**Hand-over note: voltage regulator for small generators**

The customer repairs and builds small engine-driven generators with brushed rotors. Their output drifts with load, and regulators in the field die of damp and vibration. He wants an automatic voltage regulator: a unit that watches the output and feeds the rotor's field to hold it steady. He needs 20,000 a year. It sells as a low-price replacement, so cost matters a great deal.

**Electrical**
- Output 240 V, 60 Hz, settable from 220 to 250 V and held within 2% from no load to full load.
- The field takes up to 4 A at 80 V DC, continuously.
- It must start by itself from 4 V of residual output, with no battery.
- If the sensing wire comes loose, the output must not run above normal.
- The control box has a 5 A slow fuse in the supply.
- Leads to the panel must withstand 1,500 V AC for a minute.

**Fitting**
- It goes behind an upright, earthed steel panel, 1 to 2 mm thick. The panel has two 4.5 mm holes for M4 screws, 62 mm apart on a level line, and a 16 mm hole midway, 7.5 mm above that line, for the adjuster.
- The setting is made from the front with hand tools and must lock. Metal that can be touched there must be earthed.
- Room for the body: 60 mm either way along the panel from the middle, 25 mm above and below the screw line, 85 mm behind the panel.
- Terminals take stripped wire; leads must reach 200 mm from the unit.
- Mass under 400 g.

**Surroundings**
- Air in the control box reaches 50 °C, with condensation, dust and engine vibration up to 8 g.
- A screwed lid keeps fingers out, so the unit needs no touch protection of its own.
- The owner swaps the whole unit with a screwdriver; nobody repairs it.

# The design

**Feeding the rotor without making heat**

The field wants 4 A at 80 V, so it is about 20 ohm. One half wave of the 240 V output averages 240 × √2 / π = 108 V, which covers it. A series transistor would have to drop the other 28 V at 4 A, 112 W of heat in a closed box. A thyristor that fires late or early in each positive half wave drops only about 0.85 V, and a freewheel diode with 0.8 V carries the field current in between. A full bridge would add devices for voltage I don't need. I size the power path for 5 A. One device or the other always carries the current, so the loss is 5 × 0.825 = 4.1 W, or 3.3 W at the customer's 4 A.

The control circuit needs about 21 mA at low voltage. Dropping that from 240 V in a resistor burns 0.021 × 222 = 4.7 W, more than the power devices do. A small transformer on an EI 28 core does it instead, and also gives the sensing signal: 6,100 turns to 460 turns brings 240 V to 18 V. Mains and low-voltage windings lie in separate chambers of the bobbin, with over 3 mm of surface path between them.

At 4 V nothing electronic runs. A relay solves this: its resting contact feeds the thyristor's gate straight from the output, so residual voltage builds up. The coil is fed from the same output and opens the contact at an estimated 110 to 165 V, when the electronics take over. This also deals with a loose sensing wire. With no sensing there are no pulses, the voltage falls until the relay drops out, and the output should cycle between about 50 and 170 V.

A slow engine endangers the rotor. With a fixed target the field would be driven fully, and at a 250 V setting up to 250 × √2 / π / 20 = 5.6 A would flow in a 4 A rotor, which could overheat and catch fire. So below 57 Hz the control circuit must lower its target voltage in step with the frequency, which it can read from the timing capacitor: that charges further in a longer cycle. The rotor's flux then stays at what 57 Hz needs, 60 / 57 = 1.05 times the normal. That takes about 4.2 A, or more if the iron saturates. It is above the rotor's 4 A, so the circuit must also cap the field current at 4 A. If the engine slows until the relay takes over again, 170 V can drive no more than 170 × √2 / π / 20 = 3.8 A. The circuit on the board doesn't have either limit yet.

**Fifty millimetres of panel**

With the board parallel to the panel, the room leaves about 45 × 115 mm, 5,200 mm², and the adjuster sits in the middle of it. My parts need 65.5 × 97.5 mm, 6,400 mm². So the board lies level and runs back from the panel, where there is 85 mm. The box is 104 × 72 mm at its rim and 40 mm high, open at the top. The height comes from the potentiometer: its can is 22.6 mm across at the front plate, centred 28.5 mm above the box's underside, and it leans 1° with the wall, so it reaches 39.9 mm.

Against damp and vibration I weigh a full fill of resin. That adds about 170 cm³, some 200 g even at 1.2 g/cm³, which takes 325 g to about 525 g and buries most of the heat sink. Instead the resin stands 2.8 mm over the board, runs under it, and leaves a 0.5 mm skin on the low parts except the timing capacitor. Its level is 1 mm below the lead hole, so it can't run out.

The heat sink is 57 × 13 × 35 mm with ten upright fins, about 0.0113 m² of surface. At 8 W/m²K that is 11 K/W: 36 K of rise at 4 A, 45 K at 5 A. A plain plate of the same face has 0.004 m² and would rise 103 K at 4 A, to 153 °C. The sink stands 2 mm off the board on two collared pins, so its feet are 0.8 mm deep in resin and air has to enter the fins from their front, which the relay and the transformer, 1.4 and 4.3 mm away, partly block. Both devices have insulated tabs, and the sink is left floating.

**Steel from the panel to the adjuster**

Screws into plastic would creep loose in the heat and earth nothing. A steel strip, 86 × 38 × 1.9 mm, lies on the outside of the box's long wall, with two M4 rivet nuts at 62 mm. Each nut has a sleeve as long as the wall is thick, 2.2 mm, so screw tension goes from nut to strip to panel and not through the ABS. At 1 N m a screw pulls about 1 / (0.2 × 0.004) = 1,250 N. The sleeve's shoulder bears on 10.4 mm², which gives 120 MPa.

The strip also has a collar that reaches through the wall. The potentiometer is clamped against the collar's end with a toothed washer and nut, metal all the way, and so its shaft is earthed. The mounting screws' serrated washers bite through the panel's paint and earth the strip. A peg on the can enters the wall and keeps the can from turning, and a lock nut squeezes the slit bush onto the shaft.

The M4 × 8 screws, less a 1 mm washer and a 1 to 2 mm panel, reach 5 to 6 mm into nuts 7.1 mm deep. Their tips never come out towards the board.

**Making 20,000**

The box is moulded in flame-retardant ABS with 1° draft and two slides, one for each pierced wall. The strip comes from a progressive die in DC01 and is zinc plated black. Rivet nuts are cold headed from soft steel so that they flare. The sink is sawn from a 6063 extrusion, drilled and tapped. Bobbin and coil cover are moulded in flame-retardant PA6; the core is stamped and varnish-bonded. Potentiometer, relay, semiconductors, pins, screws and grommet are bought. All the board's parts load from one side, for wave soldering.

The transformer and the cooler are built first and soldered to the board with the rest. The box is riveted to the strip. The board then drops past the nuts, which its two notches clear, onto four 2.4 mm pegs, with the leads out through the bare hole. The grommet slides along them into the wall and is sealed. Resin is poured and cured, and the potentiometer and screws go in last.

**Check against the hand-over note**

The regulator can't be released yet: the limit below 57 Hz and the 4 A cap must first be built into the control circuit, with room found on the board for any part they add, and then be tested on a slow engine, with the field current measured, because a rotor that it fails to protect could overheat and catch fire. The same test must show that the engine stays close to 60 Hz at full load: if the field needs its full 4 A there, the cap makes the output sag as the engine slows, by 2% at 58.8 Hz.

- Room: met. Along the panel it reaches 52 mm one way and 53.3 mm, over the grommet, the other, not counting the leads, which bend out beyond it. It goes 73.9 mm back. The strip follows the wall's draft, so the box hangs 1° off level: at most 22.2 mm below the screw line and 22.1 mm above.
- Panel: met. The largest washer in the 16 mm hole is 14 mm. The screws engage 4 to 5 mm of thread.
- Adjuster from the front, locked: met. The slotted shaft stands 3.5 mm out of the lock nut, which sits 0.9 mm in front of a 2 mm panel.
- Earthed front metal: met by layout; bond resistance to be tested.
- Leads: met. The shortest, the neutral, has about 240 mm beyond the grommet. Each ends in 4 mm of bare strand; the customer must say if his terminals need more.
- Mass: met by estimate, at about 325 g, or 350 g if the leads add 25 g.
- Field of 4 A at 80 V: the voltage is met, with a ceiling of 99 V even at a 220 V setting; 4 A without end is to be tested. A field that needs forcing beyond that ceiling is out of reach.
- Setting range, 2% regulation, start from 4 V and loose sensing wire: to be tested.
- 50 °C air: the sink works out at 86 °C at 4 A with free air to the fins, which it lacks; to be tested. The ABS floor beneath it is the weak spot. I estimate 87 °C there at 5 A, some 80 °C at 4 A, and flame-retardant ABS is commonly rated for only 60 to 80 °C in long use. The box needs a plastic that stands more, such as flame-retardant polycarbonate.
- Vibration: to be tested. I take 10 g, 33 N. Acting 38 mm from the panel over a 19 mm foot, it adds 33 N to each screw, little beside 1,250 N. The long wall has no ribs, and its fit between nut and strip depends on the moulded thickness. Its stress round the nuts, hot and at 10 g, must be worked out before the mould is cut.
- Damp and dust: to be tested.
- 1,500 V: to be tested.
- Swap by screwdriver: met, with two screws and five leads.
- Cost: not costed; it must be before release.

I accept some other limits. The resin makes repair impossible. The sink's M3 threads are only 2.3 mm long, so 0.5 N m must be held. The fuse guards against short circuits only. That leaves a hazard open: a thyristor that fails short would drive the field at 5.4 A or more, yet load the 5 A fuse with only 5.4 / √2 = 3.8 A. A cut-out for this must be agreed with the customer before release.

design.py (build123d, millimetres) builds the pieces and their assembly, and ends with product, the parts list, where each made piece names the folder of its shop programs. Its other words: bodies: what moves as one, the first standing still; joins: how the copies of a body hold; joints: a tree, each at 0 in the pose drawn; after: joints that move first; holds_by: the pair that keeps a setting, or hand, or load; cables: drawn only; order: each copy with the way it comes from, and how far; show: about six seconds of the product at work; stands: false if it is held, hung or bolted down; mounted: what a wall, door or bench holds; set: formed after fitting; comes_out: pulls right out; part_of: the larger machine; in_place: wound, tied or threaded where it sits; yearly: how many are made in a year; spec: the ratings, loads, sizes and flows of such a product; tools: tool points with their payload; harnesses: wires and cables with their ends, holds and runs, cut to length.

FILE: design.py
from math import radians, tan

from build123d import *


UP = (Align.CENTER, Align.CENTER, Align.MIN)
DOWN = (Align.CENTER, Align.CENTER, Align.MAX)

# Box, sized at its rim
BOX_W, BOX_L, BOX_H, BOX_R, WALL, DRAFT = 72, 104, 40, 8, 2.2, 1
PEG_D, PEG_H, PEGS = 2.4, 2.4, [(x, y) for x in (-26, 26) for y in (-45, 33.5)]  # the board's seat, clear of all solder joints
GROMMET_X, GROMMET_Z, GROMMET_D, GROMMET_LIP = 15.5, 16, 16, 1.6
GROMMET_HOLE, GROMMET_BORE = 12, 9.5

# Mounting face: two M4 x 0.7 threads with the potentiometer midway. It lies flat on an earthed panel 1 to 2 thick, with holes of 4.5 and 16
AXIS_Z, SCREW_PITCH, SCREW_D, SCREW_L, HEAD_Z = 21, 62, 4, 8, 6.2  # the heads stand off until they clamp the panel
SERRATED_T, TOOTHED_T, WAVE_T = 1, 0.5, 0.5
NECK_D = 3.5  # the thread is rolled with the washer on the neck, and keeps it there
BRACKET_L, BRACKET_H, BRACKET_T, BRACKET_R = 86, 38, 1.9, 3

# Rivet nuts: they hold the box on the bracket for good, and their sleeves keep the screws' pull off the plastic
NUT_AF, NUT_H, NUT_CHAMFER = 8, 3, 0.55
SLEEVE_D, WALL_PLAY, SPIGOT_D, SPIGOT_BORE, SPIGOT_DEPTH, FLARE = 6.6, 0.3, 5.5, 4.3, 1, 0.5

# Potentiometer with an M9 x 0.75 locking bush
POT_RISE, CAN_D, CAN_L, SHOULDER, CARRIER_R, CARRIER_L, CARRIER_ARC = 7.5, 22, 14.5, 2.2, 13.5, 10, 84
LUG_R, LUG_Z, LUG_ANGLE, LUG_T = 18.5, -9, 18, 0.5
BUSH_D, BUSH_PITCH, BUSH_L, BUSH_HOLE, SHAFT_D, SHAFT_L = 9, 0.75, 10.5, 9.5, 6, 16.5
CONE_R, CONE_L, CONE_SLOPE = 4, 2, 0.25
COLLAR_D = BUSH_HOLE + BRACKET_T  # the bracket's collar reaches through the wall, so that the can is clamped and earthed on steel
KEY_R, KEY_D, KEY_HOLE, KEY_L = 9.3, 3, 3.3, 2  # the peg that keeps the can from turning
POT_NUT_AF, POT_NUT_H, LOCK_NUT_H, LOCK_NUT_Z = 12, 2, 6, 7

# Board
BOARD_W, BOARD_L, BOARD_T, BOARD_R, SMALL_HOLE, LARGE_HOLE = 65.5, 97.5, 1.6, 4.5, 1.3, 1.5
NOTCH_W, NOTCH_DEPTH = 10.2, 3  # they pass the nuts, and let the resin under the board
BOARD_Z = WALL + PEG_H
DECK = BOARD_Z + BOARD_T
RESIN_DEPTH, SKIN, MENISCUS = 2.8, 0.5, 1  # resin over the board, over each low part, and up the wall

# Heat sink; its back stands at SINK_Y
SINK_W, SINK_D, SINK_H, SINK_BASE, SINK_Y = 57, 13, 35, 2.3, 40
FINS, FIN_PITCH, FIN_ROOT, FIN_TIP, END_FIN = 10, 6.2, 2.2, 1, 1.3
GROOVE_X, GROOVE_Y, GROOVE_D, BEAD_X, BEAD_Y, BEAD_D = 26.8, -2, 1.22, 25.5, -2.7, 1.6
SINK_PIN_D, SINK_PIN_L, TAIL = 1.3, 14, 3  # TAIL: how far pins reach below the board's top
SINK_LIFT, PIN_COLLAR_D = 2, 2.2  # the pins' collars hold the sink off the board, with resin between

# Power devices on the sink's back, each greased and on an M3 x 0.5 screw; heights are from the board
POWER_LIFT, LEG_SHOULDER, LEG_Y, TAB_SCREW_D = 4, 3.5, 3.1, 3
SCR_W, SCR_H, SCR_T, SCR_TAB, SCR_HOLE_Z, SCR_PITCH = 15.6, 20, 4.6, 1.5, 19, 5.45  # thyristor, TO-3P
DIODE_W, DIODE_H, DIODE_T, DIODE_TAB, DIODE_HOLE_Z, DIODE_PITCH = 10.2, 15.9, 4.7, 2.7, 16.7, 5.08  # freewheel diode, TO-220F
DIODE_X, DIODE_DRILL = -3 * FIN_PITCH, 1.2

# Transformer: EI 28 core standing on its tape, coil axis upright
TRAFO_X, TRAFO_Y = 15, 8.5
CORE_W, CORE_H, STACK, TAPE_T = 28, 25, 15, 0.2
TONGUE, YOKE = 8, 4
COVER_L, COVER_W, COVER_R, COVER_T, COIL_DRAFT = 26.6, 19.4, 3, 0.7, 0.5
FLANGE_L, FLANGE_W, FLANGE_T, TUBE_L, TUBE_W, TUBE_R, BORE_PLAY = 25, 17.8, 0.9, 17, 10, 1, 0.3
PRIMARY, BARRIER, SECONDARY = 3.4, 0.2, 1.4  # radial builds
SECONDARY_H, PARTITION = 4.4, 1.4  # two chambers: the secondary lies under the partition, the primary over it
COIL_PIN_D, COIL_PIN_HOLE, POST_D, POST_H, PIN_STOP, COIL_PIN_X, COIL_PIN_Y = 1, 0.92, 2.3, 3, 0.2, 11.3, 4
COIL_PINS = [(end * COIL_PIN_X, side * COIL_PIN_Y) for end in (1, -1) for side in (1, -1)]  # start and end of primary, then secondary
LEAD_OUT_D, LEAD_OUT_Y, SLOT_W, SLOT_DEPTH = 0.4, 2.2, 1, 0.6  # sleeved wire ends, and their slots in the flanges
BOBBIN_Z = TAPE_T + YOKE
BOBBIN_H = CORE_H - 2 * YOKE - COVER_T - BORE_PLAY  # the play lets the core close without a gap
LOWER_CHAMBER = (FLANGE_T, FLANGE_T + SECONDARY_H)
UPPER_CHAMBER = (FLANGE_T + SECONDARY_H + PARTITION, BOBBIN_H - FLANGE_T)

# Relay: 19 x 15.2 x 15.5 mm block on its five-pin grid
RELAY_X, RELAY_Y, RELAY_L, RELAY_W, RELAY_H, RELAY_PIN_D = -16.5, 18, 19, 15.2, 15.5, 1
RELAY_PINS = [(-8.1, 0), (6.1, 6), (6.1, -6), (-6.1, 6), (-6.1, -6)]

# Low parts: piece, the body's length, width, height and edge radius, pin pitch, drill
LOW = {"0204": ("Small resistor", 3.6, 1.8, 1.8, 0.9, 5.08, 0.7), "0207": ("Fusible resistor", 6.3, 2.5, 2.5, 1.25, 10.16, 0.8),
       "0309": ("Snubber resistor", 9, 3.2, 3.2, 1.6, 12.7, 0.8), "0411": ("Power resistor", 10, 4, 4, 2, 12.7, 1.2),
       "axial": ("Ceramic capacitor", 3.8, 2.4, 2.4, 1.2, 7.5, 0.8), "film": ("Film capacitor", 7.2, 4.5, 7.5, 1, 5, 0.8),
       "X2": ("Snubber capacitor", 18, 13.5, 7.5, 0.8, 15, 1), "thin film": ("Timing capacitor", 7.2, 2.5, 6.5, 0.2, 5, 0.8),
       "DO-35": ("Signal diode", 4, 1.9, 1.9, 0.95, 7.62, 0.8), "DO-41": ("Diode", 5.2, 2.6, 2.6, 1.3, 7.62, 1.1),
       "TO-92": ("Transistor", 4.8, 4.2, 4.6, 1.9, 2.54, 0.75), "DIP-14": ("Amplifier chip", 19, 6.4, 3.3, 0.6, 2.54, 0.8)}
DIP_ROWS, PIN_PLAY, STAND = 7.62, 0.25, 1  # STAND: the gap under each body, which the resin fills
LYING = {"X2": 6}  # it lies on its side under the potentiometer, its middle so far from its pins
CANS, CAN_H, CAN_SLEEVE, CAN_DRILL = {"can 5": (5, 2), "can 6.3": (6.3, 2.5)}, 11, 0.2, 0.8  # electrolytic capacitors: diameter, pin pitch

# Parts on the board: package, x and y of the middle of the pins, angle
PARTS = {
    "U1": ("DIP-14", -22.8, -25.5, 90), "U2": ("TO-92", -12, -5.4, 0), "Q2": ("TO-92", -11.7, -41.6, 0), "Q3": ("TO-92", -3.5, -13.5, 0),
    "D2": ("DO-41", -0.1, 23.4, 0), "D3": ("DO-41", 21.4, -17.5, 90), "D4": ("DO-41", 25.2, -17.5, 90),
    "D5": ("DO-41", 29, -17.5, 270), "D6": ("DO-41", 14.3, -18.8, 180), "D7": ("DO-41", 14.3, -22.8, 0), "D8": ("DO-41", 5.2, -37.4, 270),
    "D9": ("DO-41", -0.7, 14.8, 90), "D10": ("DO-35", -3.4, 3.4, 90), "D11": ("DO-41", -4.5, 14.8, 270),
    "R2": ("0411", 5.3, -22.4, 90), "R3": ("0411", 11.1, -35.6, 270), "R4": ("0204", -6.4, 3.4, 270),
    "R5": ("0411", 17.8, -35.6, 270), "R6": ("0204", 14.3, -14.6, 0), "R7": ("0204", -10.8, -21.4, 0), "R8": ("0204", -10.8, -28.2, 0),
    "R9": ("0204", -10.8, -31.6, 180), "R10": ("0204", 22.2, -31.5, 90), "R11": ("0204", -10.8, -35, 180), "R12": ("0204", 29.2, -31.5, 270),
    "R13": ("0204", 25.7, -31.5, 90), "R14": ("0411", -1.1, -26.5, 270),
    "C1": ("can 6.3", -3.5, -5.1, 180), "C2": ("can 5", -10.8, -11.9, 0), "C3": ("can 5", -10.4, 6.2, 0), "C4": ("thin film", -23.6, -36.9, 0),
    "C5": ("film", -1.6, -41.7, 0), "C6": ("axial", -10.8, -18, 180), "C7": ("axial", -10.8, -24.8, 0), "C8": ("axial", 0, 3.4, 90),
    "K1": ("relay", RELAY_X - 1, RELAY_Y, 0), "Q1": ("TO-3P", 0, SINK_Y + LEG_Y, 180), "D1": ("TO-220F", DIODE_X, SINK_Y + LEG_Y, 180),
    "R1": ("0309", -30, 17.5, 270), "C9": ("X2", -30.5, 0.5, 270), "D12": ("DO-41", -23.3, -10.9, 180), "D13": ("DO-41", -23.3, -14.2, 0),
    "R15": ("0204", -16.4, -12.6, 270), "R16": ("0204", -30.3, -12.1, 270), "R17": ("0207", 30.4, 18, 270),
    "C10": ("axial", -30.3, -41.4, 270), "C11": ("axial", -30.3, -20.6, 270)}

# Wires, PVC for 105 C, by their pads: net, section in mm2, colour, amps, x, y. The leads keep 3 from the sink
WIRES = {"J1": ("LINE", 0.75, "white", 3.5, 25.7, 45.3), "J2": ("N", 0.75, "white", 3.5, 16.1, 44.3), "J3": ("SENSE", 0.75, "white", 0.01, 30.7, 44),
         "J4": ("LINE", 1.5, "red", 5, 21.5, 44.6), "J5": ("FIELD", 1.5, "red", 5, 10.7, 45),
         "J6": ("SAMPLE", 0.5, "white", 0.001, 3, -12.7), "J7": ("TRIM", 0.5, "white", 0.001, 10, -11.7)}
WIRE_HOLES, WIRE_D, STRIPPED = {0.5: 1.15, 0.75: 1.6, 1.5: 2.15}, {0.5: 1.8, 0.75: 2.4, 1.5: 3.1}, 4
LEADS = {  # name, and the way through the grommet and round the box to the stripped tip
    "J1": ("Supply", [(20.5, 46, 16), (17, 52.5, 18.5), (12, 61, 18.5), (-8, 59, 37), (-22, 55, 42), (-33, 46, 43), (-40, 30, 43), (-43, -5, 42),
           (-42, -32, 39), (-28, -62, 26), (-17, -70, 17), (-6, -84, 7), (6, -93, 5), (18, -91, 5), (32, -82, 5)]),
    "J2": ("Neutral", [(15.8, 45.5, 11.6), (14.4, 50.7, 13.7), (11, 56, 13), (-11, 57, 32), (-21, 52, 43), (-37, 32, 42), (-41, -8, 40),
           (-40, -44, 33), (-34, -59, 28), (-24, -70, 23), (-10, -72, 18), (9, -76, 10), (27, -83, 2)]),
    "J3": ("Sensing", [(27.5, 46.5, 18), (19, 46.5, 19.5), (12, 58, 20.5), (-1, 62, 36), (-19, 57, 44), (-38, 38, 46), (-42, 10, 45),
           (-33, -27, 43), (-20, -52, 42), (-8, -58, 36), (11, -61, 24), (23, -65, 16), (33, -60, 9), (43, -48, 2)]),
    "J4": ("Field plus", [(20.5, 44.8, 12.3), (16.8, 49.3, 15.8), (13.5, 62, 15.5), (-2, 67, 28), (-27, 60, 39), (-44, 36, 40), (-47, 0, 39),
           (-47, -43, 28), (-42, -58, 23), (-30, -68, 17), (6, -88, 10), (24, -92, 8), (42, -88, 7), (67, -59, 6), (74, -43, 6), (73, -29, 2)]),
    "J5": ("Field minus", [(12, 46.5, 13.5), (13, 50, 16), (13, 52.5, 16.5), (-15, 63, 26), (-35, 51, 36), (-45, 22, 37), (-43, 0, 38),
           (-43, -32, 29), (-43, -52, 20), (-27, -70, 10), (0, -93, 2), (11, -97, 2), (23, -92, 2), (56, -56, 2), (82, -42, 2)])}
POT_WIRES = {"J6": (52, [(-6, -21, 18), (-15, -29, 25), (-23, -28, 33)]), "J7": (52, [(3, -21, 20), (-9, -25, 28), (-20, -26, 29)])}

LEAN = tan(radians(DRAFT))
FACE = Plane((-BOX_W / 2 + (BOX_H - AXIS_Z) * LEAN, 0, AXIS_Z), x_dir=(0, -1, 0), z_dir=(-1, 0, -LEAN)).location
POT = FACE * Pos(0, POT_RISE, -WALL)
KEY = POT * Pos(0, -KEY_R)
GROMMET = Plane((GROMMET_X, (BOX_L - WALL) / 2 - (BOX_H - GROMMET_Z) * LEAN, GROMMET_Z), z_dir=(0, 1, -LEAN)).location
SINK = Pos(0, SINK_Y, DECK + SINK_LIFT)
SCR = Pos(0, SINK_Y, DECK)
DIODE = Pos(DIODE_X, SINK_Y, DECK)
RELAY = Pos(RELAY_X, RELAY_Y, DECK)
TRAFO = Pos(TRAFO_X, TRAFO_Y, DECK)
BOBBIN = TRAFO * Pos(0, 0, BOBBIN_Z)
SCREW_PLACES = [FACE * Pos(side * SCREW_PITCH / 2, 0, 0) for side in (-1, 1)]
LUG_PLACES = [POT * Rot(0, 0, k * LUG_ANGLE) for k in (1, 0, -1)]
SINK_PIN_PLACES = [SINK * Pos(side * GROOVE_X, GROOVE_Y, -SINK_LIFT - TAIL) for side in (-1, 1)]
COIL_PIN_PLACES = [TRAFO * Pos(x, y, -TAIL) for x, y in COIL_PINS]
WALL_HOLES = [(POT, COLLAR_D + WALL_PLAY), (KEY, KEY_HOLE), *[(place, SLEEVE_D + WALL_PLAY) for place in SCREW_PLACES]]
SINK_HOLES = [(0, SCR_HOLE_Z - SINK_LIFT), (DIODE_X, DIODE_HOLE_Z - SINK_LIFT)]


def make_box():
    with BuildPart() as box:
        with BuildSketch(Plane.XY.offset(BOX_H)):
            RectangleRounded(BOX_W, BOX_L, BOX_R)
        extrude(amount=-BOX_H, taper=DRAFT)
        fillet(box.edges().group_by(Axis.Z)[0], WALL + 1)
        add(box_room(), mode=Mode.SUBTRACT)
        for place, d in WALL_HOLES:
            with Locations(place):
                Cylinder(d / 2, 3 * WALL, rotation=(-DRAFT, 0, 0), mode=Mode.SUBTRACT)
        with Locations(GROMMET.position):
            Cylinder(GROMMET_HOLE / 2, 3 * WALL, rotation=(90, 0, 0), mode=Mode.SUBTRACT)
    return box.part


def box_room():
    with BuildPart() as room:
        with BuildSketch(Plane.XY.offset(BOX_H)):
            RectangleRounded(BOX_W - 2 * WALL, BOX_L - 2 * WALL, BOX_R - WALL)
        extrude(amount=WALL - BOX_H, taper=DRAFT)
        fillet(room.edges().group_by(Axis.Z)[0], 1)
        with BuildSketch(Plane.XY.offset(WALL)), Locations(*PEGS):
            Circle(PEG_D / 2)
        extrude(amount=PEG_H, taper=DRAFT, mode=Mode.SUBTRACT)
        fillet(room.edges(Select.LAST).group_by(Axis.Z)[0], 0.6)
    return room.part


def make_bracket():
    with BuildPart() as bracket:
        with BuildSketch():
            RectangleRounded(BRACKET_L, BRACKET_H, BRACKET_R)
        extrude(amount=BRACKET_T)
        with Locations((0, POT_RISE)):
            Cylinder(COLLAR_D / 2, WALL, align=DOWN)
            Hole(BUSH_HOLE / 2)
        with Locations((0, 0, BRACKET_T)), GridLocations(SCREW_PITCH, 0, 2, 1):
            CounterSinkHole(SPIGOT_D / 2, SPIGOT_D / 2 + FLARE, counter_sink_angle=90)
    return bracket.part


def make_rivet_nut(flare=FLARE):
    """Its knurled spigot bites into the bracket and is flared flush into the countersink."""
    with BuildPart() as nut:
        with Locations((0, 0, -WALL - NUT_H)):
            add(make_nut(SCREW_D, NUT_AF, NUT_H))
        Cylinder(SLEEVE_D / 2, WALL, align=DOWN)
        Cylinder(SPIGOT_D / 2, BRACKET_T, align=UP)
        with Locations((0, 0, BRACKET_T)):
            if flare:
                Cone(SPIGOT_D / 2, SPIGOT_D / 2 + flare, flare, align=DOWN)
                Cone(SPIGOT_BORE / 2, SPIGOT_BORE / 2 + flare, flare, align=DOWN, mode=Mode.SUBTRACT)
            CounterBoreHole(SCREW_D / 2, SPIGOT_BORE / 2, SPIGOT_DEPTH)
    return nut.part


def sink_section():
    with BuildSketch() as section:
        Rectangle(SINK_W, SINK_BASE, align=(Align.CENTER, Align.MAX))
        with GridLocations(FIN_PITCH, 0, FINS - 2, 1):
            Polygon((-FIN_ROOT / 2, -SINK_BASE), (-FIN_TIP / 2, -SINK_D), (FIN_TIP / 2, -SINK_D), (FIN_ROOT / 2, -SINK_BASE), align=None)
        with GridLocations(SINK_W - END_FIN, 0, 2, 1):
            Rectangle(END_FIN, SINK_D, align=(Align.CENTER, Align.MAX))
        fillet(section.vertices(), 0.4)
        for side in (-1, 1):
            with Locations((side * BEAD_X, BEAD_Y)):
                Circle(BEAD_D / 2)
            with Locations((side * GROOVE_X, GROOVE_Y)):
                Circle(GROOVE_D / 2, mode=Mode.SUBTRACT)
                Rectangle(SINK_W - 2 * (END_FIN + GROOVE_X), 2, align=(Align.CENTER, Align.MAX), mode=Mode.SUBTRACT)
    return section.sketch


def make_heat_sink():
    with BuildPart() as sink:
        extrude(sink_section(), SINK_H)
        with Locations(Plane.XZ), Locations(*SINK_HOLES):
            Hole(TAB_SCREW_D / 2)  # tapped M3 through the base, between fins; the screws are tightened to 0.5 N m
    return sink.part


def make_power_device(width, height, thickness, tab, hole_z, legs, pitch, leg_w):
    with BuildPart() as device:
        with Locations((0, tab / 2, POWER_LIFT)):
            Box(width, tab, height, align=UP)
        chamfer(device.edges().filter_by(Axis.Y).group_by(Axis.Z)[-1], 1)
        with Locations((0, thickness / 2, POWER_LIFT)):
            Box(width, thickness, hole_z - POWER_LIFT - 3.7, align=UP)
        with Locations(Plane.XZ * Pos(0, hole_z)):
            Hole(1.6)
        with Locations((0, LEG_Y, POWER_LIFT)), GridLocations(pitch, 0, legs, 1):
            Box(2 * leg_w, 0.6, LEG_SHOULDER, align=DOWN)
            Box(leg_w, 0.6, POWER_LIFT + TAIL, align=DOWN)
    return device.part


def make_thyristor():
    return make_power_device(SCR_W, SCR_H, SCR_T, SCR_TAB, SCR_HOLE_Z, legs=3, pitch=SCR_PITCH, leg_w=1)


def make_freewheel_diode():
    return make_power_device(DIODE_W, DIODE_H, DIODE_T, DIODE_TAB, DIODE_HOLE_Z, legs=2, pitch=DIODE_PITCH, leg_w=0.7)


def make_e_stack():
    window = (CORE_W - TONGUE) / 2 - YOKE
    with BuildPart() as stack:
        with BuildSketch(Plane.YZ):
            Rectangle(CORE_W, CORE_H - YOKE, align=(Align.CENTER, Align.MIN))
            with GridLocations(TONGUE + window, 0, 2, 1):
                Rectangle(window, CORE_H - 2 * YOKE, align=(Align.CENTER, Align.MIN), mode=Mode.SUBTRACT)
        extrude(amount=STACK / 2, both=True)
    return stack.part


def make_i_stack():
    with BuildPart() as stack:
        Box(STACK, CORE_W, YOKE, align=DOWN)
    return stack.part


def make_core_tape():
    with BuildPart() as tape:
        with BuildSketch(Plane.YZ), Locations((0, TAPE_T + CORE_H / 2)):
            RectangleRounded(CORE_W + 2 * TAPE_T, CORE_H + 2 * TAPE_T, TAPE_T)
            Rectangle(CORE_W, CORE_H, mode=Mode.SUBTRACT)
        extrude(amount=STACK / 2, both=True)
    return tape.part


def coil_room(low, high):
    with BuildPart() as room:
        with BuildSketch(Plane.YZ), Locations((0, (low + high) / 2)):
            Rectangle(2 * FLANGE_W, high - low)
        extrude(amount=FLANGE_L, both=True, taper=-COIL_DRAFT)
    return room.part


def make_bobbin():
    middle, drop = Plane.XY.offset(BOBBIN_H / 2), TUBE_L / 2 * tan(radians(COIL_DRAFT))
    with BuildPart() as bobbin:
        with BuildSketch():
            RectangleRounded(FLANGE_L, FLANGE_W, COVER_R - COVER_T)
        extrude(amount=BOBBIN_H)
        add([coil_room(*LOWER_CHAMBER), coil_room(*UPPER_CHAMBER)], mode=Mode.SUBTRACT)
        with BuildSketch() as tube:
            Polygon((0, -TUBE_W / 2), (TUBE_L / 2, drop - TUBE_W / 2), (TUBE_L / 2, TUBE_W / 2 - drop), (0, TUBE_W / 2), align=None)
            fillet(tube.vertices().group_by(Axis.X)[-1], TUBE_R)
            mirror(about=Plane.YZ)
        extrude(amount=BOBBIN_H)
        with BuildSketch(middle):
            Rectangle(STACK + BORE_PLAY, TONGUE + BORE_PLAY)  # EI bobbin bore
        extrude(amount=BOBBIN_H / 2, both=True, taper=-COIL_DRAFT, mode=Mode.SUBTRACT)
        with Locations(*COIL_PINS):
            Cylinder(POST_D / 2, POST_H, align=DOWN)
            with Locations((0, 0, -PIN_STOP)):  # blind: the pin ends short of the flange
                Cylinder(COIL_PIN_HOLE / 2, POST_H, align=DOWN, mode=Mode.SUBTRACT)
        with GridLocations(FLANGE_L, 2 * LEAD_OUT_Y, 2, 2):
            Box(2 * SLOT_DEPTH, SLOT_W, BOBBIN_H / 2, align=UP, mode=Mode.SUBTRACT)
        with Locations((FLANGE_L / 2, LEAD_OUT_Y, UPPER_CHAMBER[0])):  # the primary's start runs in under its turns
            Box(FLANGE_L - TUBE_L - 0.2, SLOT_W, 2 * SLOT_DEPTH, mode=Mode.SUBTRACT)
    return bobbin.part


def make_winding(chamber, under, build, end=0):
    """A layer wound over what lies under it. Its two sleeved wires run down the slots at one end, to the pins."""
    low, high = chamber
    slot_x, top, wrap = end * (FLANGE_L - SLOT_DEPTH) / 2, low + 1, -POST_H - LEAD_OUT_D
    with BuildPart() as winding:
        with BuildSketch(Plane.XY.offset(low)):
            for grown, mode in ((under + build, Mode.ADD), (under, Mode.SUBTRACT)):
                RectangleRounded(TUBE_L + 2 * grown, TUBE_W + 2 * grown, TUBE_R + grown, mode=mode)
        extrude(amount=high - low)
        for side in (1, -1) if end else ():
            y, pin = side * LEAD_OUT_Y, (end * COIL_PIN_X, side * COIL_PIN_Y, wrap)
            with BuildLine() as way:
                FilletPolyline((end * (TUBE_L + build) / 2, y, top), (slot_x, y, top), (slot_x, y, wrap), pin, radius=0.25)
            with BuildSketch(way.wire() ^ 0):
                Circle(LEAD_OUT_D / 2)
            sweep(path=way.wire())
            with Locations(pin):  # wrapped round it under the post, and dipped in solder
                Cylinder(COIL_PIN_D / 2 + 0.3, 1.5 * LEAD_OUT_D)
                Cylinder(COIL_PIN_D / 2, 2 * LEAD_OUT_D, mode=Mode.SUBTRACT)
    return winding.part


def make_primary():
    return make_winding(UPPER_CHAMBER, 0, PRIMARY, end=1)


def make_barrier():
    with BuildPart() as tape:
        add(make_winding(LOWER_CHAMBER, SECONDARY, BARRIER))
        add(make_secondary(), mode=Mode.SUBTRACT)
    return tape.part


def make_secondary():
    return make_winding(LOWER_CHAMBER, 0, SECONDARY, end=-1)


def cover_room():
    with BuildPart() as room:
        with BuildSketch(Plane.XY.offset(BOBBIN_H)):
            RectangleRounded(COVER_L - 2 * COVER_T, COVER_W - 2 * COVER_T, COVER_R - COVER_T)
        extrude(amount=-BOBBIN_H, taper=-COIL_DRAFT)
        fillet(room.edges().group_by(Axis.Z)[-1], 0.2)
    return room.part


def make_coil_cover():
    with BuildPart() as cover:
        with BuildSketch(Plane.XY.offset(BOBBIN_H + COVER_T)):
            RectangleRounded(COVER_L, COVER_W, COVER_R)
        extrude(amount=-BOBBIN_H - COVER_T, taper=-COIL_DRAFT)
        fillet(cover.edges().group_by(Axis.Z)[-1], 0.4)
        add(cover_room(), mode=Mode.SUBTRACT)
        Box(STACK + BORE_PLAY, TONGUE + BORE_PLAY, CORE_H, align=UP, mode=Mode.SUBTRACT)
    return cover.part


def make_coil_pin():
    with BuildPart() as pin:
        Cylinder(COIL_PIN_D / 2, TAIL + BOBBIN_Z - PIN_STOP, align=UP)
        chamfer(pin.edges().filter_by(GeomType.CIRCLE), 0.2)
    return pin.part


def make_sink_pin():
    with BuildPart() as pin:
        Cylinder(SINK_PIN_D / 2, SINK_PIN_L, align=UP)
        chamfer(pin.edges().filter_by(GeomType.CIRCLE), 0.3)
        with Locations((0, 0, TAIL)):
            Cylinder(PIN_COLLAR_D / 2, SINK_LIFT, align=UP)
    return pin.part


def make_relay():
    with BuildPart() as relay:
        Box(RELAY_L, RELAY_W, RELAY_H, align=UP)
        fillet(relay.edges().filter_by_position(Axis.Z, 1, RELAY_H), 0.3)
        with BuildSketch(Plane.XY.offset(RELAY_H)):
            with Locations((RELAY_L / 2 - 1.4, RELAY_W / 2 - 1.3)):  # sealed vent
                Circle(0.8)
                Circle(0.4, mode=Mode.SUBTRACT)
            with Locations((RELAY_L / 2, 0)):  # gate recess
                Rectangle(1.8, 4)
        extrude(amount=-0.4, mode=Mode.SUBTRACT)
        with Locations(*RELAY_PINS):
            Cylinder(RELAY_PIN_D / 2, TAIL, align=DOWN)
    return relay.part


def places(package):
    return [Location((x, y, DECK), angle) for kind, x, y, angle in PARTS.values() if kind == package]


def pins(package):
    pitch = CANS[package][1] if package in CANS else LOW[package][5]
    if package == "DIP-14":
        return [(k * pitch, side * DIP_ROWS / 2) for k in range(-3, 4) for side in (-1, 1)]
    if package == "TO-92":
        return [(-pitch / 2, -pitch / 4), (0, pitch / 4), (pitch / 2, -pitch / 4)]
    return [(-pitch / 2, 0), (pitch / 2, 0)]


def make_low_part(package):
    _, length, width, height, radius, pitch, drill = LOW[package]
    middle, lead, feet, axial = STAND + height / 2, (drill - PIN_PLAY) / 2, pins(package), pitch > length
    with BuildPart() as part:
        with Locations((0, LYING.get(package, 0), middle)):
            if axial:
                Cylinder(radius, length, rotation=(0, 90, 0))
            else:
                fillet(Box(length, width, height).edges(), radius)
        if axial or package == "DIP-14":
            for a, b in zip(feet[::2], feet[1::2]):
                with BuildLine() as way:
                    FilletPolyline((*a, -TAIL), (*a, middle), (*b, middle), (*b, -TAIL), radius=1.5 * lead)
                with BuildSketch(way.wire() ^ 0):
                    Circle(lead)
                sweep(path=way.wire())
        else:
            with Locations((0, 0, -TAIL)), Locations(*feet):  # leads go straight down
                Cylinder(lead, TAIL + middle, align=UP)
    return part.part


def make_can(package):
    radius = CANS[package][0] / 2 - CAN_SLEEVE
    with BuildPart() as can:
        Cylinder(radius, CAN_H - CAN_SLEEVE, align=UP)
        with Locations((0, 0, CAN_H - CAN_SLEEVE)), PolarLocations(0, 2, 0, 180):  # scored vent
            Box(1.3 * radius, 0.2, 0.2, mode=Mode.SUBTRACT)
        with Locations(*pins(package)):
            Cylinder((CAN_DRILL - PIN_PLAY) / 2, TAIL, align=DOWN)
    return can.part


def make_can_sleeve(package):
    radius = CANS[package][0] / 2
    with BuildPart() as sleeve:
        Cylinder(radius, CAN_H, align=UP)
        fillet(sleeve.edges().group_by(Axis.Z)[-1], 0.4)
        Cylinder(radius - CAN_SLEEVE, CAN_H - CAN_SLEEVE, align=UP, mode=Mode.SUBTRACT)
        Hole(radius - 0.7)
    return sleeve.part


def placed(package, make=make_low_part):
    part = make(package)
    return [place * part for place in places(package)]


def board_outline():
    with BuildSketch() as outline:
        RectangleRounded(BOARD_W, BOARD_L, BOARD_R)
        with Locations((-BOARD_W / 2, 0)), GridLocations(0, SCREW_PITCH, 1, 2):
            RectangleRounded(2 * NOTCH_DEPTH, NOTCH_W, 1, mode=Mode.SUBTRACT)
    return outline.sketch


def make_board():
    drills = {**{package: sizes[6] for package, sizes in LOW.items()}, **dict.fromkeys(CANS, CAN_DRILL)}
    holes = [*[(place, LARGE_HOLE) for place in SINK_PIN_PLACES], *[(SCR * Pos(k * SCR_PITCH, LEG_Y), LARGE_HOLE) for k in (-1, 0, 1)],
             *[(place, SMALL_HOLE) for place in COIL_PIN_PLACES], *[(RELAY * Pos(*pin), SMALL_HOLE) for pin in RELAY_PINS],
             *[(place * Pos(*pin), drill) for package, drill in drills.items() for place in places(package) for pin in pins(package)],
             *[(DIODE * Pos(side * DIODE_PITCH / 2, LEG_Y), DIODE_DRILL) for side in (-1, 1)],
             *[(Pos(x, y), WIRE_HOLES[mm2]) for _, mm2, _, _, x, y in WIRES.values()]]
    with BuildPart() as board:
        with BuildSketch():
            add(board_outline())
            for drill in {d for _, d in holes}:
                with Locations(*[(place.position.X, place.position.Y) for place, d in holes if d == drill]):
                    Circle(drill / 2, mode=Mode.SUBTRACT)
        extrude(amount=BOARD_T)
    return board.part


def mound(package):
    """The resin that clings to a low part and its leads."""
    _, length, width, height, radius, pitch, drill = LOW[package]
    with BuildPart() as coat:
        with BuildSketch(), Locations((0, LYING.get(package, 0))):
            RectangleRounded(max(length, pitch + drill) + 2 * SKIN, width + 2 * SKIN, radius + SKIN - 0.05)
        extrude(amount=STAND + height + SKIN)
        fillet(coat.edges().group_by(Axis.Z)[-1], radius + SKIN - 0.1)
        if package == "DIP-14":
            with Locations((0, 0, STAND + height / 2)), Locations(*pins(package)):
                Sphere(2 * SKIN)
    return coat.part


def make_resin():
    level = DECK + RESIN_DEPTH
    inset = WALL + (BOX_H - level) * LEAN + 0.2
    mounds = [coat for package in LOW if package != "thin film" for coat in placed(package, mound)]
    bedded = [SINK * make_heat_sink(), SCR * make_thyristor(), DIODE * make_freewheel_diode(), RELAY * make_relay(), GROMMET * make_grommet(),
              TRAFO * make_core_tape(), *[BOBBIN * make() for make in (make_i_stack, make_bobbin, make_primary, make_secondary)],
              *[place * make_sink_pin() for place in SINK_PIN_PLACES], *[place * make_coil_pin() for place in COIL_PIN_PLACES],
              *[part for package in LOW for part in placed(package)],
              *[part for package in CANS for make in (make_can, make_can_sleeve) for part in placed(package, make)]]
    with BuildPart() as hollow:
        with BuildSketch(Plane.XY.offset(level)):
            RectangleRounded(BOX_W - 2 * inset, BOX_L - 2 * inset, BOX_R - inset)
        extrude(amount=2 * MENISCUS)
        fillet(hollow.edges().group_by(Axis.Z)[0], 1.2 * MENISCUS)
    with BuildPart() as resin:
        add(box_room())
        split(bisect_by=Plane.XY.offset(level + MENISCUS), keep=Keep.BOTTOM)
        add(hollow, mode=Mode.SUBTRACT)
        for place, width, thickness in ((SCR, SCR_W, SCR_T), (DIODE, DIODE_W, DIODE_T)):
            with Locations(place * Pos(0, thickness / 2)):  # it wicks up round the legs
                Box(width, thickness, POWER_LIFT, align=UP)
        extrude(Pos(0, 0, BOARD_Z) * board_outline(), BOARD_T, mode=Mode.SUBTRACT)
        for _, mm2, _, _, x, y in WIRES.values():
            with Locations((x, y, DECK)):
                Cylinder(WIRE_D[mm2] / 2, 2 * RESIN_DEPTH, align=UP, mode=Mode.SUBTRACT)
        add(mounds)  # without a meniscus of their own
        add(bedded, mode=Mode.SUBTRACT)
    return resin.part


def make_pot_carrier():
    with BuildPart() as carrier:
        with BuildSketch(Plane.XZ.rotated((0, 0, -CARRIER_ARC / 2))) as section:
            with Locations((CARRIER_R, -SHOULDER - 0.8)):
                Rectangle(4, CARRIER_L, align=Align.MAX)
            fillet(section.vertices().group_by(Axis.X)[-1], 0.5)
        revolve(revolution_arc=CARRIER_ARC)
    return carrier.part


def make_pot_can():
    with BuildPart() as can:
        with Locations((0, 0, -SHOULDER)):
            Cylinder(CAN_D / 2, CAN_L, align=DOWN)
            fillet(can.edges().group_by(Axis.Z)[0], 1.2)
            Cylinder(CAN_D / 2 + 0.3, 0.8, align=DOWN)  # front plate
        with Locations((0, 0, -SHOULDER)), PolarLocations(CARRIER_R - 1.2, 2, -36, 144):
            Box(3.2, 3.4, 3.6, align=DOWN)  # tabs crimped over the carrier
        add(make_pot_carrier(), mode=Mode.SUBTRACT)
        Cylinder(7, SHOULDER, align=DOWN)
        Cylinder(BUSH_D / 2, BUSH_L, align=UP)
        with Locations((0, -KEY_R, KEY_L)):
            Cylinder(KEY_D / 2, KEY_L + SHOULDER, align=DOWN)
        with Locations((0, 0, BUSH_L)):
            Cone(CONE_R, CONE_R - CONE_SLOPE * CONE_L, CONE_L, align=UP)
            Box(BUSH_D, 0.8, 3 * CONE_L, mode=Mode.SUBTRACT)  # slit of the shaft lock
        Cylinder(SHAFT_D / 2, SHAFT_L, align=UP, mode=Mode.SUBTRACT)
    return can.part


def make_pot_lug():
    with BuildPart() as lug:
        with BuildSketch(Plane.XZ) as blade:
            with Locations((CARRIER_R, LUG_Z)):
                Rectangle(LUG_R - CARRIER_R, 2.6, align=(Align.MIN, Align.CENTER))
            fillet(blade.vertices().group_by(Axis.X)[-1], 1)
            with Locations((LUG_R - 1.5, LUG_Z)):
                Circle(0.6, mode=Mode.SUBTRACT)
        extrude(amount=LUG_T / 2, both=True)
    return lug.part


def make_pot_shaft():
    with BuildPart() as shaft:
        Cylinder((SHAFT_D - 0.04) / 2, SHAFT_L, align=UP)
        chamfer(shaft.edges().group_by(Axis.Z)[-1], 0.4)
        with Locations((0, 0, SHAFT_L)):
            Box(1, SHAFT_D, 1.8, align=DOWN, mode=Mode.SUBTRACT)  # screwdriver slot
    return shaft.part


def make_nut(d, flats, height):
    with BuildPart() as nut:
        Cylinder(0.58 * flats, height, align=UP)
        chamfer(nut.edges().filter_by(GeomType.CIRCLE), NUT_CHAMFER * flats / NUT_AF)
        with BuildSketch():
            RegularPolygon(flats / 2, 6, major_radius=False)
            Circle(d / 2, mode=Mode.SUBTRACT)
        extrude(amount=height, mode=Mode.INTERSECT)
    return nut.part


def make_lock_nut():
    seat = BUSH_L - LOCK_NUT_Z
    with BuildPart() as nut:
        add(make_nut(SHAFT_D, POT_NUT_AF, LOCK_NUT_H))
        Cylinder(BUSH_D / 2, seat + 0.5, align=UP, mode=Mode.SUBTRACT)
        with Locations((0, 0, seat)):  # the cone that closes the slit bush
            Cone(CONE_R, CONE_R - CONE_SLOPE * LOCK_NUT_H, LOCK_NUT_H, align=UP, mode=Mode.SUBTRACT)
    return nut.part


def make_screw(d, length, head_d, head_h):
    with BuildPart() as screw:
        Cylinder(head_d / 2, head_h, align=UP)
        fillet(screw.edges().group_by(Axis.Z)[-1], 0.55 * head_h)
        Cylinder(d / 2, length, align=DOWN)
        chamfer(screw.edges().group_by(Axis.Z)[0], 0.12 * d)
        with BuildSketch(Plane.XY.offset(head_h)):
            Rectangle(d, d / 4)
            Rectangle(d / 4, d)
        extrude(amount=-0.6 * head_h, mode=Mode.SUBTRACT)
    return screw.part


def make_mounting_screw():
    with BuildPart() as screw:
        add(make_screw(SCREW_D, SCREW_L, 8, 3.1))
        with BuildSketch():
            Circle(SCREW_D / 2)
            Circle(NECK_D / 2, mode=Mode.SUBTRACT)
        extrude(amount=-SERRATED_T - 0.1, mode=Mode.SUBTRACT)
    return screw.part


def make_washer(bore, outside, thickness):
    with BuildPart() as washer:
        Cylinder(outside / 2, thickness, align=UP)
        Hole(bore / 2)
    return washer.part


def make_grommet():
    with BuildPart() as grommet:
        with BuildSketch(Plane.XZ):
            with Locations((GROMMET_BORE / 2, 0)):
                RectangleRounded((GROMMET_D - GROMMET_BORE) / 2, WALL + 2 * GROMMET_LIP, 1.2, align=(Align.MIN, Align.CENTER))
            with Locations((GROMMET_HOLE / 2, 0)):
                Rectangle(GROMMET_D, WALL, align=(Align.MIN, Align.CENTER), mode=Mode.SUBTRACT)
        revolve()
    return grommet.part

if __name__ == "__main__":
    screw, serrated, nut, lug = make_mounting_screw(), make_washer(NECK_D + 0.1, 8, SERRATED_T), make_rivet_nut(), make_pot_lug()
    sink_pin, coil_pin, wave = make_sink_pin(), make_coil_pin(), make_washer(3.2, 7, WAVE_T)
    scr_face, diode_face = SCR * Location((0, SCR_TAB, SCR_HOLE_Z), (-90, 0, 0)), DIODE * Location((0, DIODE_TAB, DIODE_HOLE_Z), (-90, 0, 0))
    assembly = Compound(children=[
        Location() * make_box(),  # Box-1
        GROMMET * make_grommet(),  # Grommet-1
        FACE * make_bracket(),  # Bracket-1
        *[place * nut for place in SCREW_PLACES],  # Rivet nut
        *[place * Pos(0, 0, HEAD_Z) * screw for place in SCREW_PLACES],  # Mounting screw
        *[place * Pos(0, 0, HEAD_Z - SERRATED_T) * serrated for place in SCREW_PLACES],  # Serrated washer
        Pos(0, 0, BOARD_Z) * make_board(),  # Board-1
        *placed("0204"),  # Small resistor
        *placed("0207"),  # Fusible resistor
        *placed("0309"),  # Snubber resistor
        *placed("0411"),  # Power resistor
        *placed("axial"),  # Ceramic capacitor
        *placed("film"),  # Film capacitor
        *placed("thin film"),  # Timing capacitor
        *placed("X2"),  # Snubber capacitor
        *placed("DO-35"),  # Signal diode
        *placed("DO-41"),  # Diode
        *placed("TO-92"),  # Transistor
        *placed("DIP-14"),  # Amplifier chip
        *placed("can 5", make_can),  # Filter can
        *placed("can 5", make_can_sleeve),  # Filter sleeve
        *placed("can 6.3", make_can),  # Smoothing can
        *placed("can 6.3", make_can_sleeve),  # Smoothing sleeve
        Location() * make_resin(),  # Resin-1
        SINK * make_heat_sink(),  # Heat sink-1
        *[place * sink_pin for place in SINK_PIN_PLACES],  # Sink pin
        SCR * make_thyristor(),  # Thyristor-1
        DIODE * make_freewheel_diode(),  # Freewheel diode-1
        *[face * wave for face in (scr_face, diode_face)],  # Wave washer
        scr_face * Pos(0, 0, WAVE_T) * make_screw(TAB_SCREW_D, 8, 5.6, 2.4),  # Thyristor screw-1
        diode_face * Pos(0, 0, WAVE_T) * make_screw(TAB_SCREW_D, 6, 5.6, 2.4),  # Diode screw-1
        RELAY * make_relay(),  # Relay-1
        BOBBIN * make_bobbin(),  # Bobbin-1
        *[place * coil_pin for place in COIL_PIN_PLACES],  # Coil pin
        BOBBIN * make_primary(),  # Primary winding-1
        BOBBIN * make_barrier(),  # Barrier tape-1
        BOBBIN * make_secondary(),  # Secondary winding-1
        BOBBIN * make_coil_cover(),  # Coil cover-1
        BOBBIN * make_e_stack(),  # E stack-1
        BOBBIN * make_i_stack(),  # I stack-1
        TRAFO * make_core_tape(),  # Core tape-1
        POT * make_pot_can(),  # Pot can-1
        POT * make_pot_carrier(),  # Pot carrier-1
        *[place * lug for place in LUG_PLACES],  # Pot lug
        POT * make_pot_shaft(),  # Pot shaft-1
        POT * Pos(0, 0, WALL + BRACKET_T) * make_washer(9.2, 14, TOOTHED_T),  # Toothed washer-1
        POT * Pos(0, 0, WALL + BRACKET_T + TOOTHED_T) * make_nut(BUSH_D, POT_NUT_AF, POT_NUT_H),  # Pot nut-1
        POT * Pos(0, 0, LOCK_NUT_Z) * make_lock_nut(),  # Lock nut-1
    ])


def bush_thread(male, length):
    return [{"male": male, "d": BUSH_D, "pitch": BUSH_PITCH, "from": [0, 0, 0], "to": [0, 0, length]}]


def wire(name, pad, run, end, after, **holds):
    net, mm2, colour, amps, *_ = WIRES[pad]
    return {"name": name, "after": after, "ends": {"pad": {"board": "Board-1", "ref": pad, "out": ABOVE, "after": "@cooler"}, "tip": end},
            "holds": holds, "runs": [run], "wires": [[net, "pad.1", "tip.1", f"{mm2} mm2 {colour}", amps]]}


def lead_way(pad):
    points = LEADS[pad][1]
    heading = (Vector(points[-1]) - points[-2]).normalized()
    return Spline((*WIRES[pad][4:], DECK + 2), *points, tangents=(ABOVE, heading), tangent_scalars=(1, 1))


def flying_lead(pad):
    way = lead_way(pad)
    length = round(way.length) - STRIPPED
    marks = [way @ (mm / way.length) for mm in range(length - 2 * STRIPPED)]
    inside = next(mm for mm, mark in enumerate(marks) if mark.Y > GROMMET.position.Y + WALL)
    relief = {"by": "glue", "on": "Grommet-1", "at": marks[inside], "along": way % (inside / way.length)}  # sealant in the grommet
    run = {"via": ["pad", inside - 1, *marks[6:inside - 5:4], "relief", length - inside - 2, *marks[inside + 8::4], "tip"], "dressed": True}
    tip = {"by": "open", "at": way @ 1 - way % 1 * STRIPPED, "out": -(way % 1)}
    return wire(f"{LEADS[pad][0]} lead", pad, run, tip, "Grommet-1", relief=relief)


def stripped_tip(pad):
    way = lead_way(pad)
    return {"d": 1.25 * WIRES[pad][1] ** 0.5, "finish": "copper", "through": [["frame", way @ 1 - way % 1 * mm, way % 1] for mm in (STRIPPED, 0)]}


def pot_wire(n, pad, length, points):
    tip = Plane(LUG_PLACES[n] * Pos(LUG_R, 0, LUG_Z))
    end = {"on": LUGS[n], "by": "solder", "at": tip.origin, "out": tip.x_dir}
    return wire(f"Pot wire {n + 1}", pad, ["pad", length, *points, "tip"], end, "Pot can-1")


POTENTIOMETER = "wirewound potentiometer 680 ohm 1 W, 22 mm, locating peg, locking bush M9 x 0.75"
SEMS = "pan head screw M4 x 8, cross recess, with captive serrated washer, DIN 6900-4"
OUT, ABOVE, BELOW = Plane(FACE).z_dir, [0, 0, 1], [0, 0, -1]
PINS, LUGS = [f"Coil pin-{n}" for n in (1, 2, 3, 4)], [f"Pot lug-{n}" for n in (1, 2, 3)]
LOW_PARTS = [f"{name}-{n + 1}" for package, (name, *_) in LOW.items() for n in range(len(places(package)))]
CAN_PARTS = [[f"{name} can-{n}", f"{name} sleeve-{n}"] for name, n in (("Filter", 1), ("Filter", 2), ("Smoothing", 1))]

product = {
    "name": "Generator automatic voltage regulator",
    "yearly": 20000,
    "part_of": "generator control box",
    "stands": False, "mounted": ["Bracket-1"],  # in use it is bolted behind the panel
    "pieces": {
        "Box": {"folder": "box", "material": "ABS V0", "finish": "#1c1d1f plastic"},
        "Bracket": {"folder": "bracket", "material": "steel DC01", "finish": "blackened steel"},  # zinc with a black passivate
        "Rivet nut": {"folder": "rivet_nut", "material": "cold-heading steel C10C", "finish": "zinc steel", "set": True},
        "Board": {"folder": "board", "material": "FR4", "finish": "black"},
        "Resin": {"folder": "resin", "material": "cast epoxy", "finish": "#0a0a0a plastic"},
        "Heat sink": {"folder": "heat_sink", "material": "aluminium 6063-T6", "finish": "aluminium"},
        "Bobbin": {"folder": "bobbin", "material": "PA6 V0", "finish": "#e6e0cf plastic"},
        "Primary winding": {"folder": "primary", "material": "copper winding", "finish": "copper"},
        "Barrier tape": {"folder": "barrier", "material": "insulation winding", "finish": "#dcc800 plastic"},
        "Secondary winding": {"folder": "secondary", "material": "copper winding", "finish": "copper"},
        "Coil cover": {"folder": "coil_cover", "material": "PA6 V0", "finish": "#85765c plastic"},
        "E stack": {"folder": "e_stack", "material": "electrical steel M270-35A", "finish": "steel"},
        "I stack": {"folder": "i_stack", "material": "electrical steel M270-35A", "finish": "steel"},
        "Core tape": {"folder": "core_tape", "material": "insulation winding", "finish": "#dcc800 plastic"},
        # both kinds of pin are drawn plain, without the knurl that grips
        "Coil pin": {"bought": "bobbin terminal pin 1 x 7, knurled to 1.15, tinned", "material": "brass", "finish": "tin"},
        "Sink pin": {"bought": "stand-off solder pin 1.3 x 14, knurled to 1.55, tinned", "material": "steel", "finish": "tin"},
        "Thyristor": {"bought": "thyristor 800 V 40 A, 0.85 V at 5 A when hot, TO-3P with insulated tab", "finish": "black plastic", "grams": 5},
        "Freewheel diode": {"bought": "rectifier diode 800 V 20 A, 0.8 V at 5 A when hot, TO-220F, insulated", "finish": "black plastic", "grams": 2},
        "Relay": {"bought": "sealed changeover relay, coil 12 V 0.36 W, contacts 7 A 250 V", "finish": "#1d6ca6 plastic", "grams": 9},
        # named by package: three diodes are zeners and one transistor the voltage reference
        **{name: {"bought": f"{name.lower()}, {package}, value as on the board", "finish": "#5c6066 plastic"} for package, (name, *_) in LOW.items()},
        **{f"{name} {part}": {"bought": f"electrolytic capacitor {d} x {CAN_H}, value as on the board", "finish": finish, "grams": 0.3}
           for name, (d, _) in zip(("Filter", "Smoothing"), CANS.values()) for part, finish in (("can", "aluminium"), ("sleeve", "black plastic"))},
        "Thyristor screw": {"bought": "ISO7045 M3x8"},
        "Diode screw": {"bought": "ISO7045 M3x6"},
        "Wave washer": {"bought": "DIN137 M3"},
        "Mounting screw": {"bought": SEMS, "material": "steel", "finish": "zinc steel",
                           "threads": [{"male": True, "d": SCREW_D, "pitch": 0.7, "from": [0, 0, -SERRATED_T], "to": [0, 0, -SCREW_L]}]},
        # it locks the screw and bites through the panel's paint, and so earths the bracket
        "Serrated washer": {"bought": SEMS, "material": "steel", "finish": "zinc steel"},
        "Toothed washer": {"bought": "internal-tooth lock washer for an M9 bush", "material": "steel", "finish": "zinc steel"},
        "Grommet": {"bought": "open grommet for a 12 mm hole, bore 9.5", "material": "rubber", "finish": "#8a4034 rubber"},
        "Pot can": {"bought": POTENTIOMETER, "finish": "nickel", "grams": 18, "threads": bush_thread(True, BUSH_L)},
        "Pot carrier": {"bought": POTENTIOMETER, "finish": "#12378f plastic", "grams": 2},
        "Pot lug": {"bought": POTENTIOMETER, "material": "brass", "finish": "tin"},
        "Pot shaft": {"bought": POTENTIOMETER, "finish": "nickel", "grams": 4},
        "Pot nut": {"bought": "panel nut M9 x 0.75", "material": "brass", "finish": "nickel", "threads": bush_thread(False, POT_NUT_H)},
        "Lock nut": {"bought": "shaft lock nut M9 x 0.75", "material": "brass", "finish": "nickel", "threads": bush_thread(False, 4)},
    },
    "bodies": {"frame": ["Box-1"], "shaft": ["Pot shaft-1"], "lock nut": ["Lock nut-1"]},
    "joins": [
        *[[f"Rivet nut-{n}", "Bracket-1", "stake"] for n in (1, 2)],
        *[[f"Sink pin-{n}", "Heat sink-1", "press"] for n in (1, 2)],
        *[[pin, "Bobbin-1", "press"] for pin in PINS],
        *[[pin, "Primary winding-1", "solder"] for pin in PINS[:2]],
        *[[pin, "Secondary winding-1", "solder"] for pin in PINS[2:]],
        *[[part, "Board-1", "solder"] for part in ["Relay-1", "Thyristor-1", "Freewheel diode-1", "Sink pin-1", "Sink pin-2", *PINS, *LOW_PARTS]],
        *[join for can, sleeve in CAN_PARTS for join in ([can, "Board-1", "solder"], ["Resin-1", sleeve, "glue"])],
        # the transformer is held by winding tension, varnish and the tape's adhesive
        ["Primary winding-1", "Bobbin-1", "glue"], ["Secondary winding-1", "Bobbin-1", "glue"], ["Barrier tape-1", "Secondary winding-1", "glue"],
        ["Coil cover-1", "Bobbin-1", "glue"], ["I stack-1", "Bobbin-1", "glue"], ["E stack-1", "I stack-1", "glue"],
        ["Core tape-1", "E stack-1", "glue"],
        *[["Resin-1", part, "glue"] for part in ("Box-1", "Board-1", "Heat sink-1", "Core tape-1")],  # it bonds to all that it wets
    ],
    "joints": [
        {"name": "lock", "type": "screw", "on": "frame", "moves": "lock nut", "at": POT.position, "axis": OUT, "pitch": BUSH_PITCH,
         "range": [0, 1800], "comes_out": True},
        # the stops are inside the can; the slit bush, which the lock nut closes on the shaft, is drawn open
        {"name": "voltage", "type": "hinge", "on": "frame", "moves": "shaft", "at": POT.position, "axis": OUT, "range": [-135, 135],
         "after": {"lock": 180}, "holds_by": ["Pot can-1", "Pot shaft-1"]},
    ],
    "cables": [stripped_tip(pad) for pad in LEADS],  # no cords of their own, but the leads' bared strands
    "harnesses": [*map(flying_lead, LEADS), *[pot_wire(n, pad, *POT_WIRES[pad]) for n, pad in enumerate(POT_WIRES)]],
    "order": [
        {"group": "transformer", "steps": [
            {"put": ["Bobbin-1"]},
            {"put": PINS, "from": BELOW, "travel": 10},
            *[{"put": [layer], "in_place": "wound"} for layer in ("Secondary winding-1", "Barrier tape-1", "Primary winding-1")],
            {"put": ["Coil cover-1"], "from": ABOVE, "travel": 25},
            {"put": ["E stack-1"], "from": ABOVE, "travel": 25},
            {"put": ["I stack-1"], "from": BELOW, "travel": 15},
            {"put": ["Core tape-1"], "in_place": "wound"}]},
        {"group": "cooler", "steps": [
            {"put": ["Heat sink-1"]},
            {"put": ["Sink pin-1", "Sink pin-2"], "from": BELOW, "travel": 15},
            {"put": ["Thyristor-1", "Freewheel diode-1"], "from": [0, 1, 0], "travel": 10},
            {"put": ["Wave washer-1", "Wave washer-2"], "from": [0, 1, 0], "travel": 10},
            {"put": ["Thyristor screw-1", "Diode screw-1"], "from": [0, 1, 0], "travel": 15}]},
        {"group": "circuit", "steps": [
            {"put": ["Board-1"]},
            {"put": LOW_PARTS, "from": ABOVE, "travel": 15},
            *[{"put": capacitor, "from": ABOVE, "travel": 15} for capacitor in CAN_PARTS],
            {"put": ["Relay-1"], "from": ABOVE, "travel": 20},
            {"put": ["@transformer"], "from": ABOVE, "travel": 30},
            {"put": ["@cooler"], "from": ABOVE, "travel": 40}]},
        {"put": ["Box-1"]},
        {"put": ["Bracket-1"], "from": OUT, "travel": 20},
        {"put": ["Rivet nut-1", "Rivet nut-2"], "path": [-8 * OUT, [0, 0, 30]]},
        {"put": ["@circuit"], "from": ABOVE, "travel": 45},
        {"put": ["Grommet-1"], "from": [0, 1, 0], "travel": 10},  # it slides along the leads, which came out through the bare hole
        {"put": ["Resin-1"], "in_place": "poured"},
        {"put": ["Pot can-1", "Pot carrier-1", "Pot shaft-1", *LUGS], "path": [[17.5, 0, 0.3], [0, 0, 40]]},
        {"put": ["Toothed washer-1"], "from": OUT, "travel": 20},
        {"put": ["Pot nut-1"], "from": OUT, "travel": 20},
        *[{"put": [f"Mounting screw-{n}", f"Serrated washer-{n}"], "from": OUT, "travel": 20} for n in (1, 2)],
        {"put": ["Lock nut-1"], "from": OUT, "travel": 20},
    ],
    # volts are the AC supply's, amps and watts the DC field's; the heat sink is insulated but not earthed, so the control box must bar touch.
    # The supply lead is fed from the control box's fuse holder (T5A ceramic, 1500 A), where the fuse can be changed
    "spec": {"volts": 240, "amps": 5, "watts": 500, "hz": 60, "ka": 1, "watts_lost": 7, "cooling": "AN", "ip": "IP00",
             "size": [None, None, DECK + SINK_LIFT + SINK_H], "grams": 325,
             "mates": [["Rivet nut-1", "M4"], ["Rivet nut-2", "M4"], ["Heat sink-1", "M3"], ["Bobbin-1", "EI bobbin 28"], ["E stack-1", "EI core 28"]],
             "loads": [{"on": "Box-1", "newtons": 33, "way": BELOW}],  # its own weight, shaken at 10 g
             # both screws and the five leads come off
             "swap": {"pull": [1, 0, 0], "grip": "Box-1", "release": "Mounting screw-1", "live": False, "tools": True}},
    "show": [{"move": {"lock": 180}, "seconds": 1}, {"move": {"voltage": 135}, "seconds": 1.2}, {"move": {"voltage": -135}, "seconds": 1.8},
             {"move": {"voltage": 0}, "seconds": 1}, {"move": {"lock": 0}, "seconds": 1}],
}
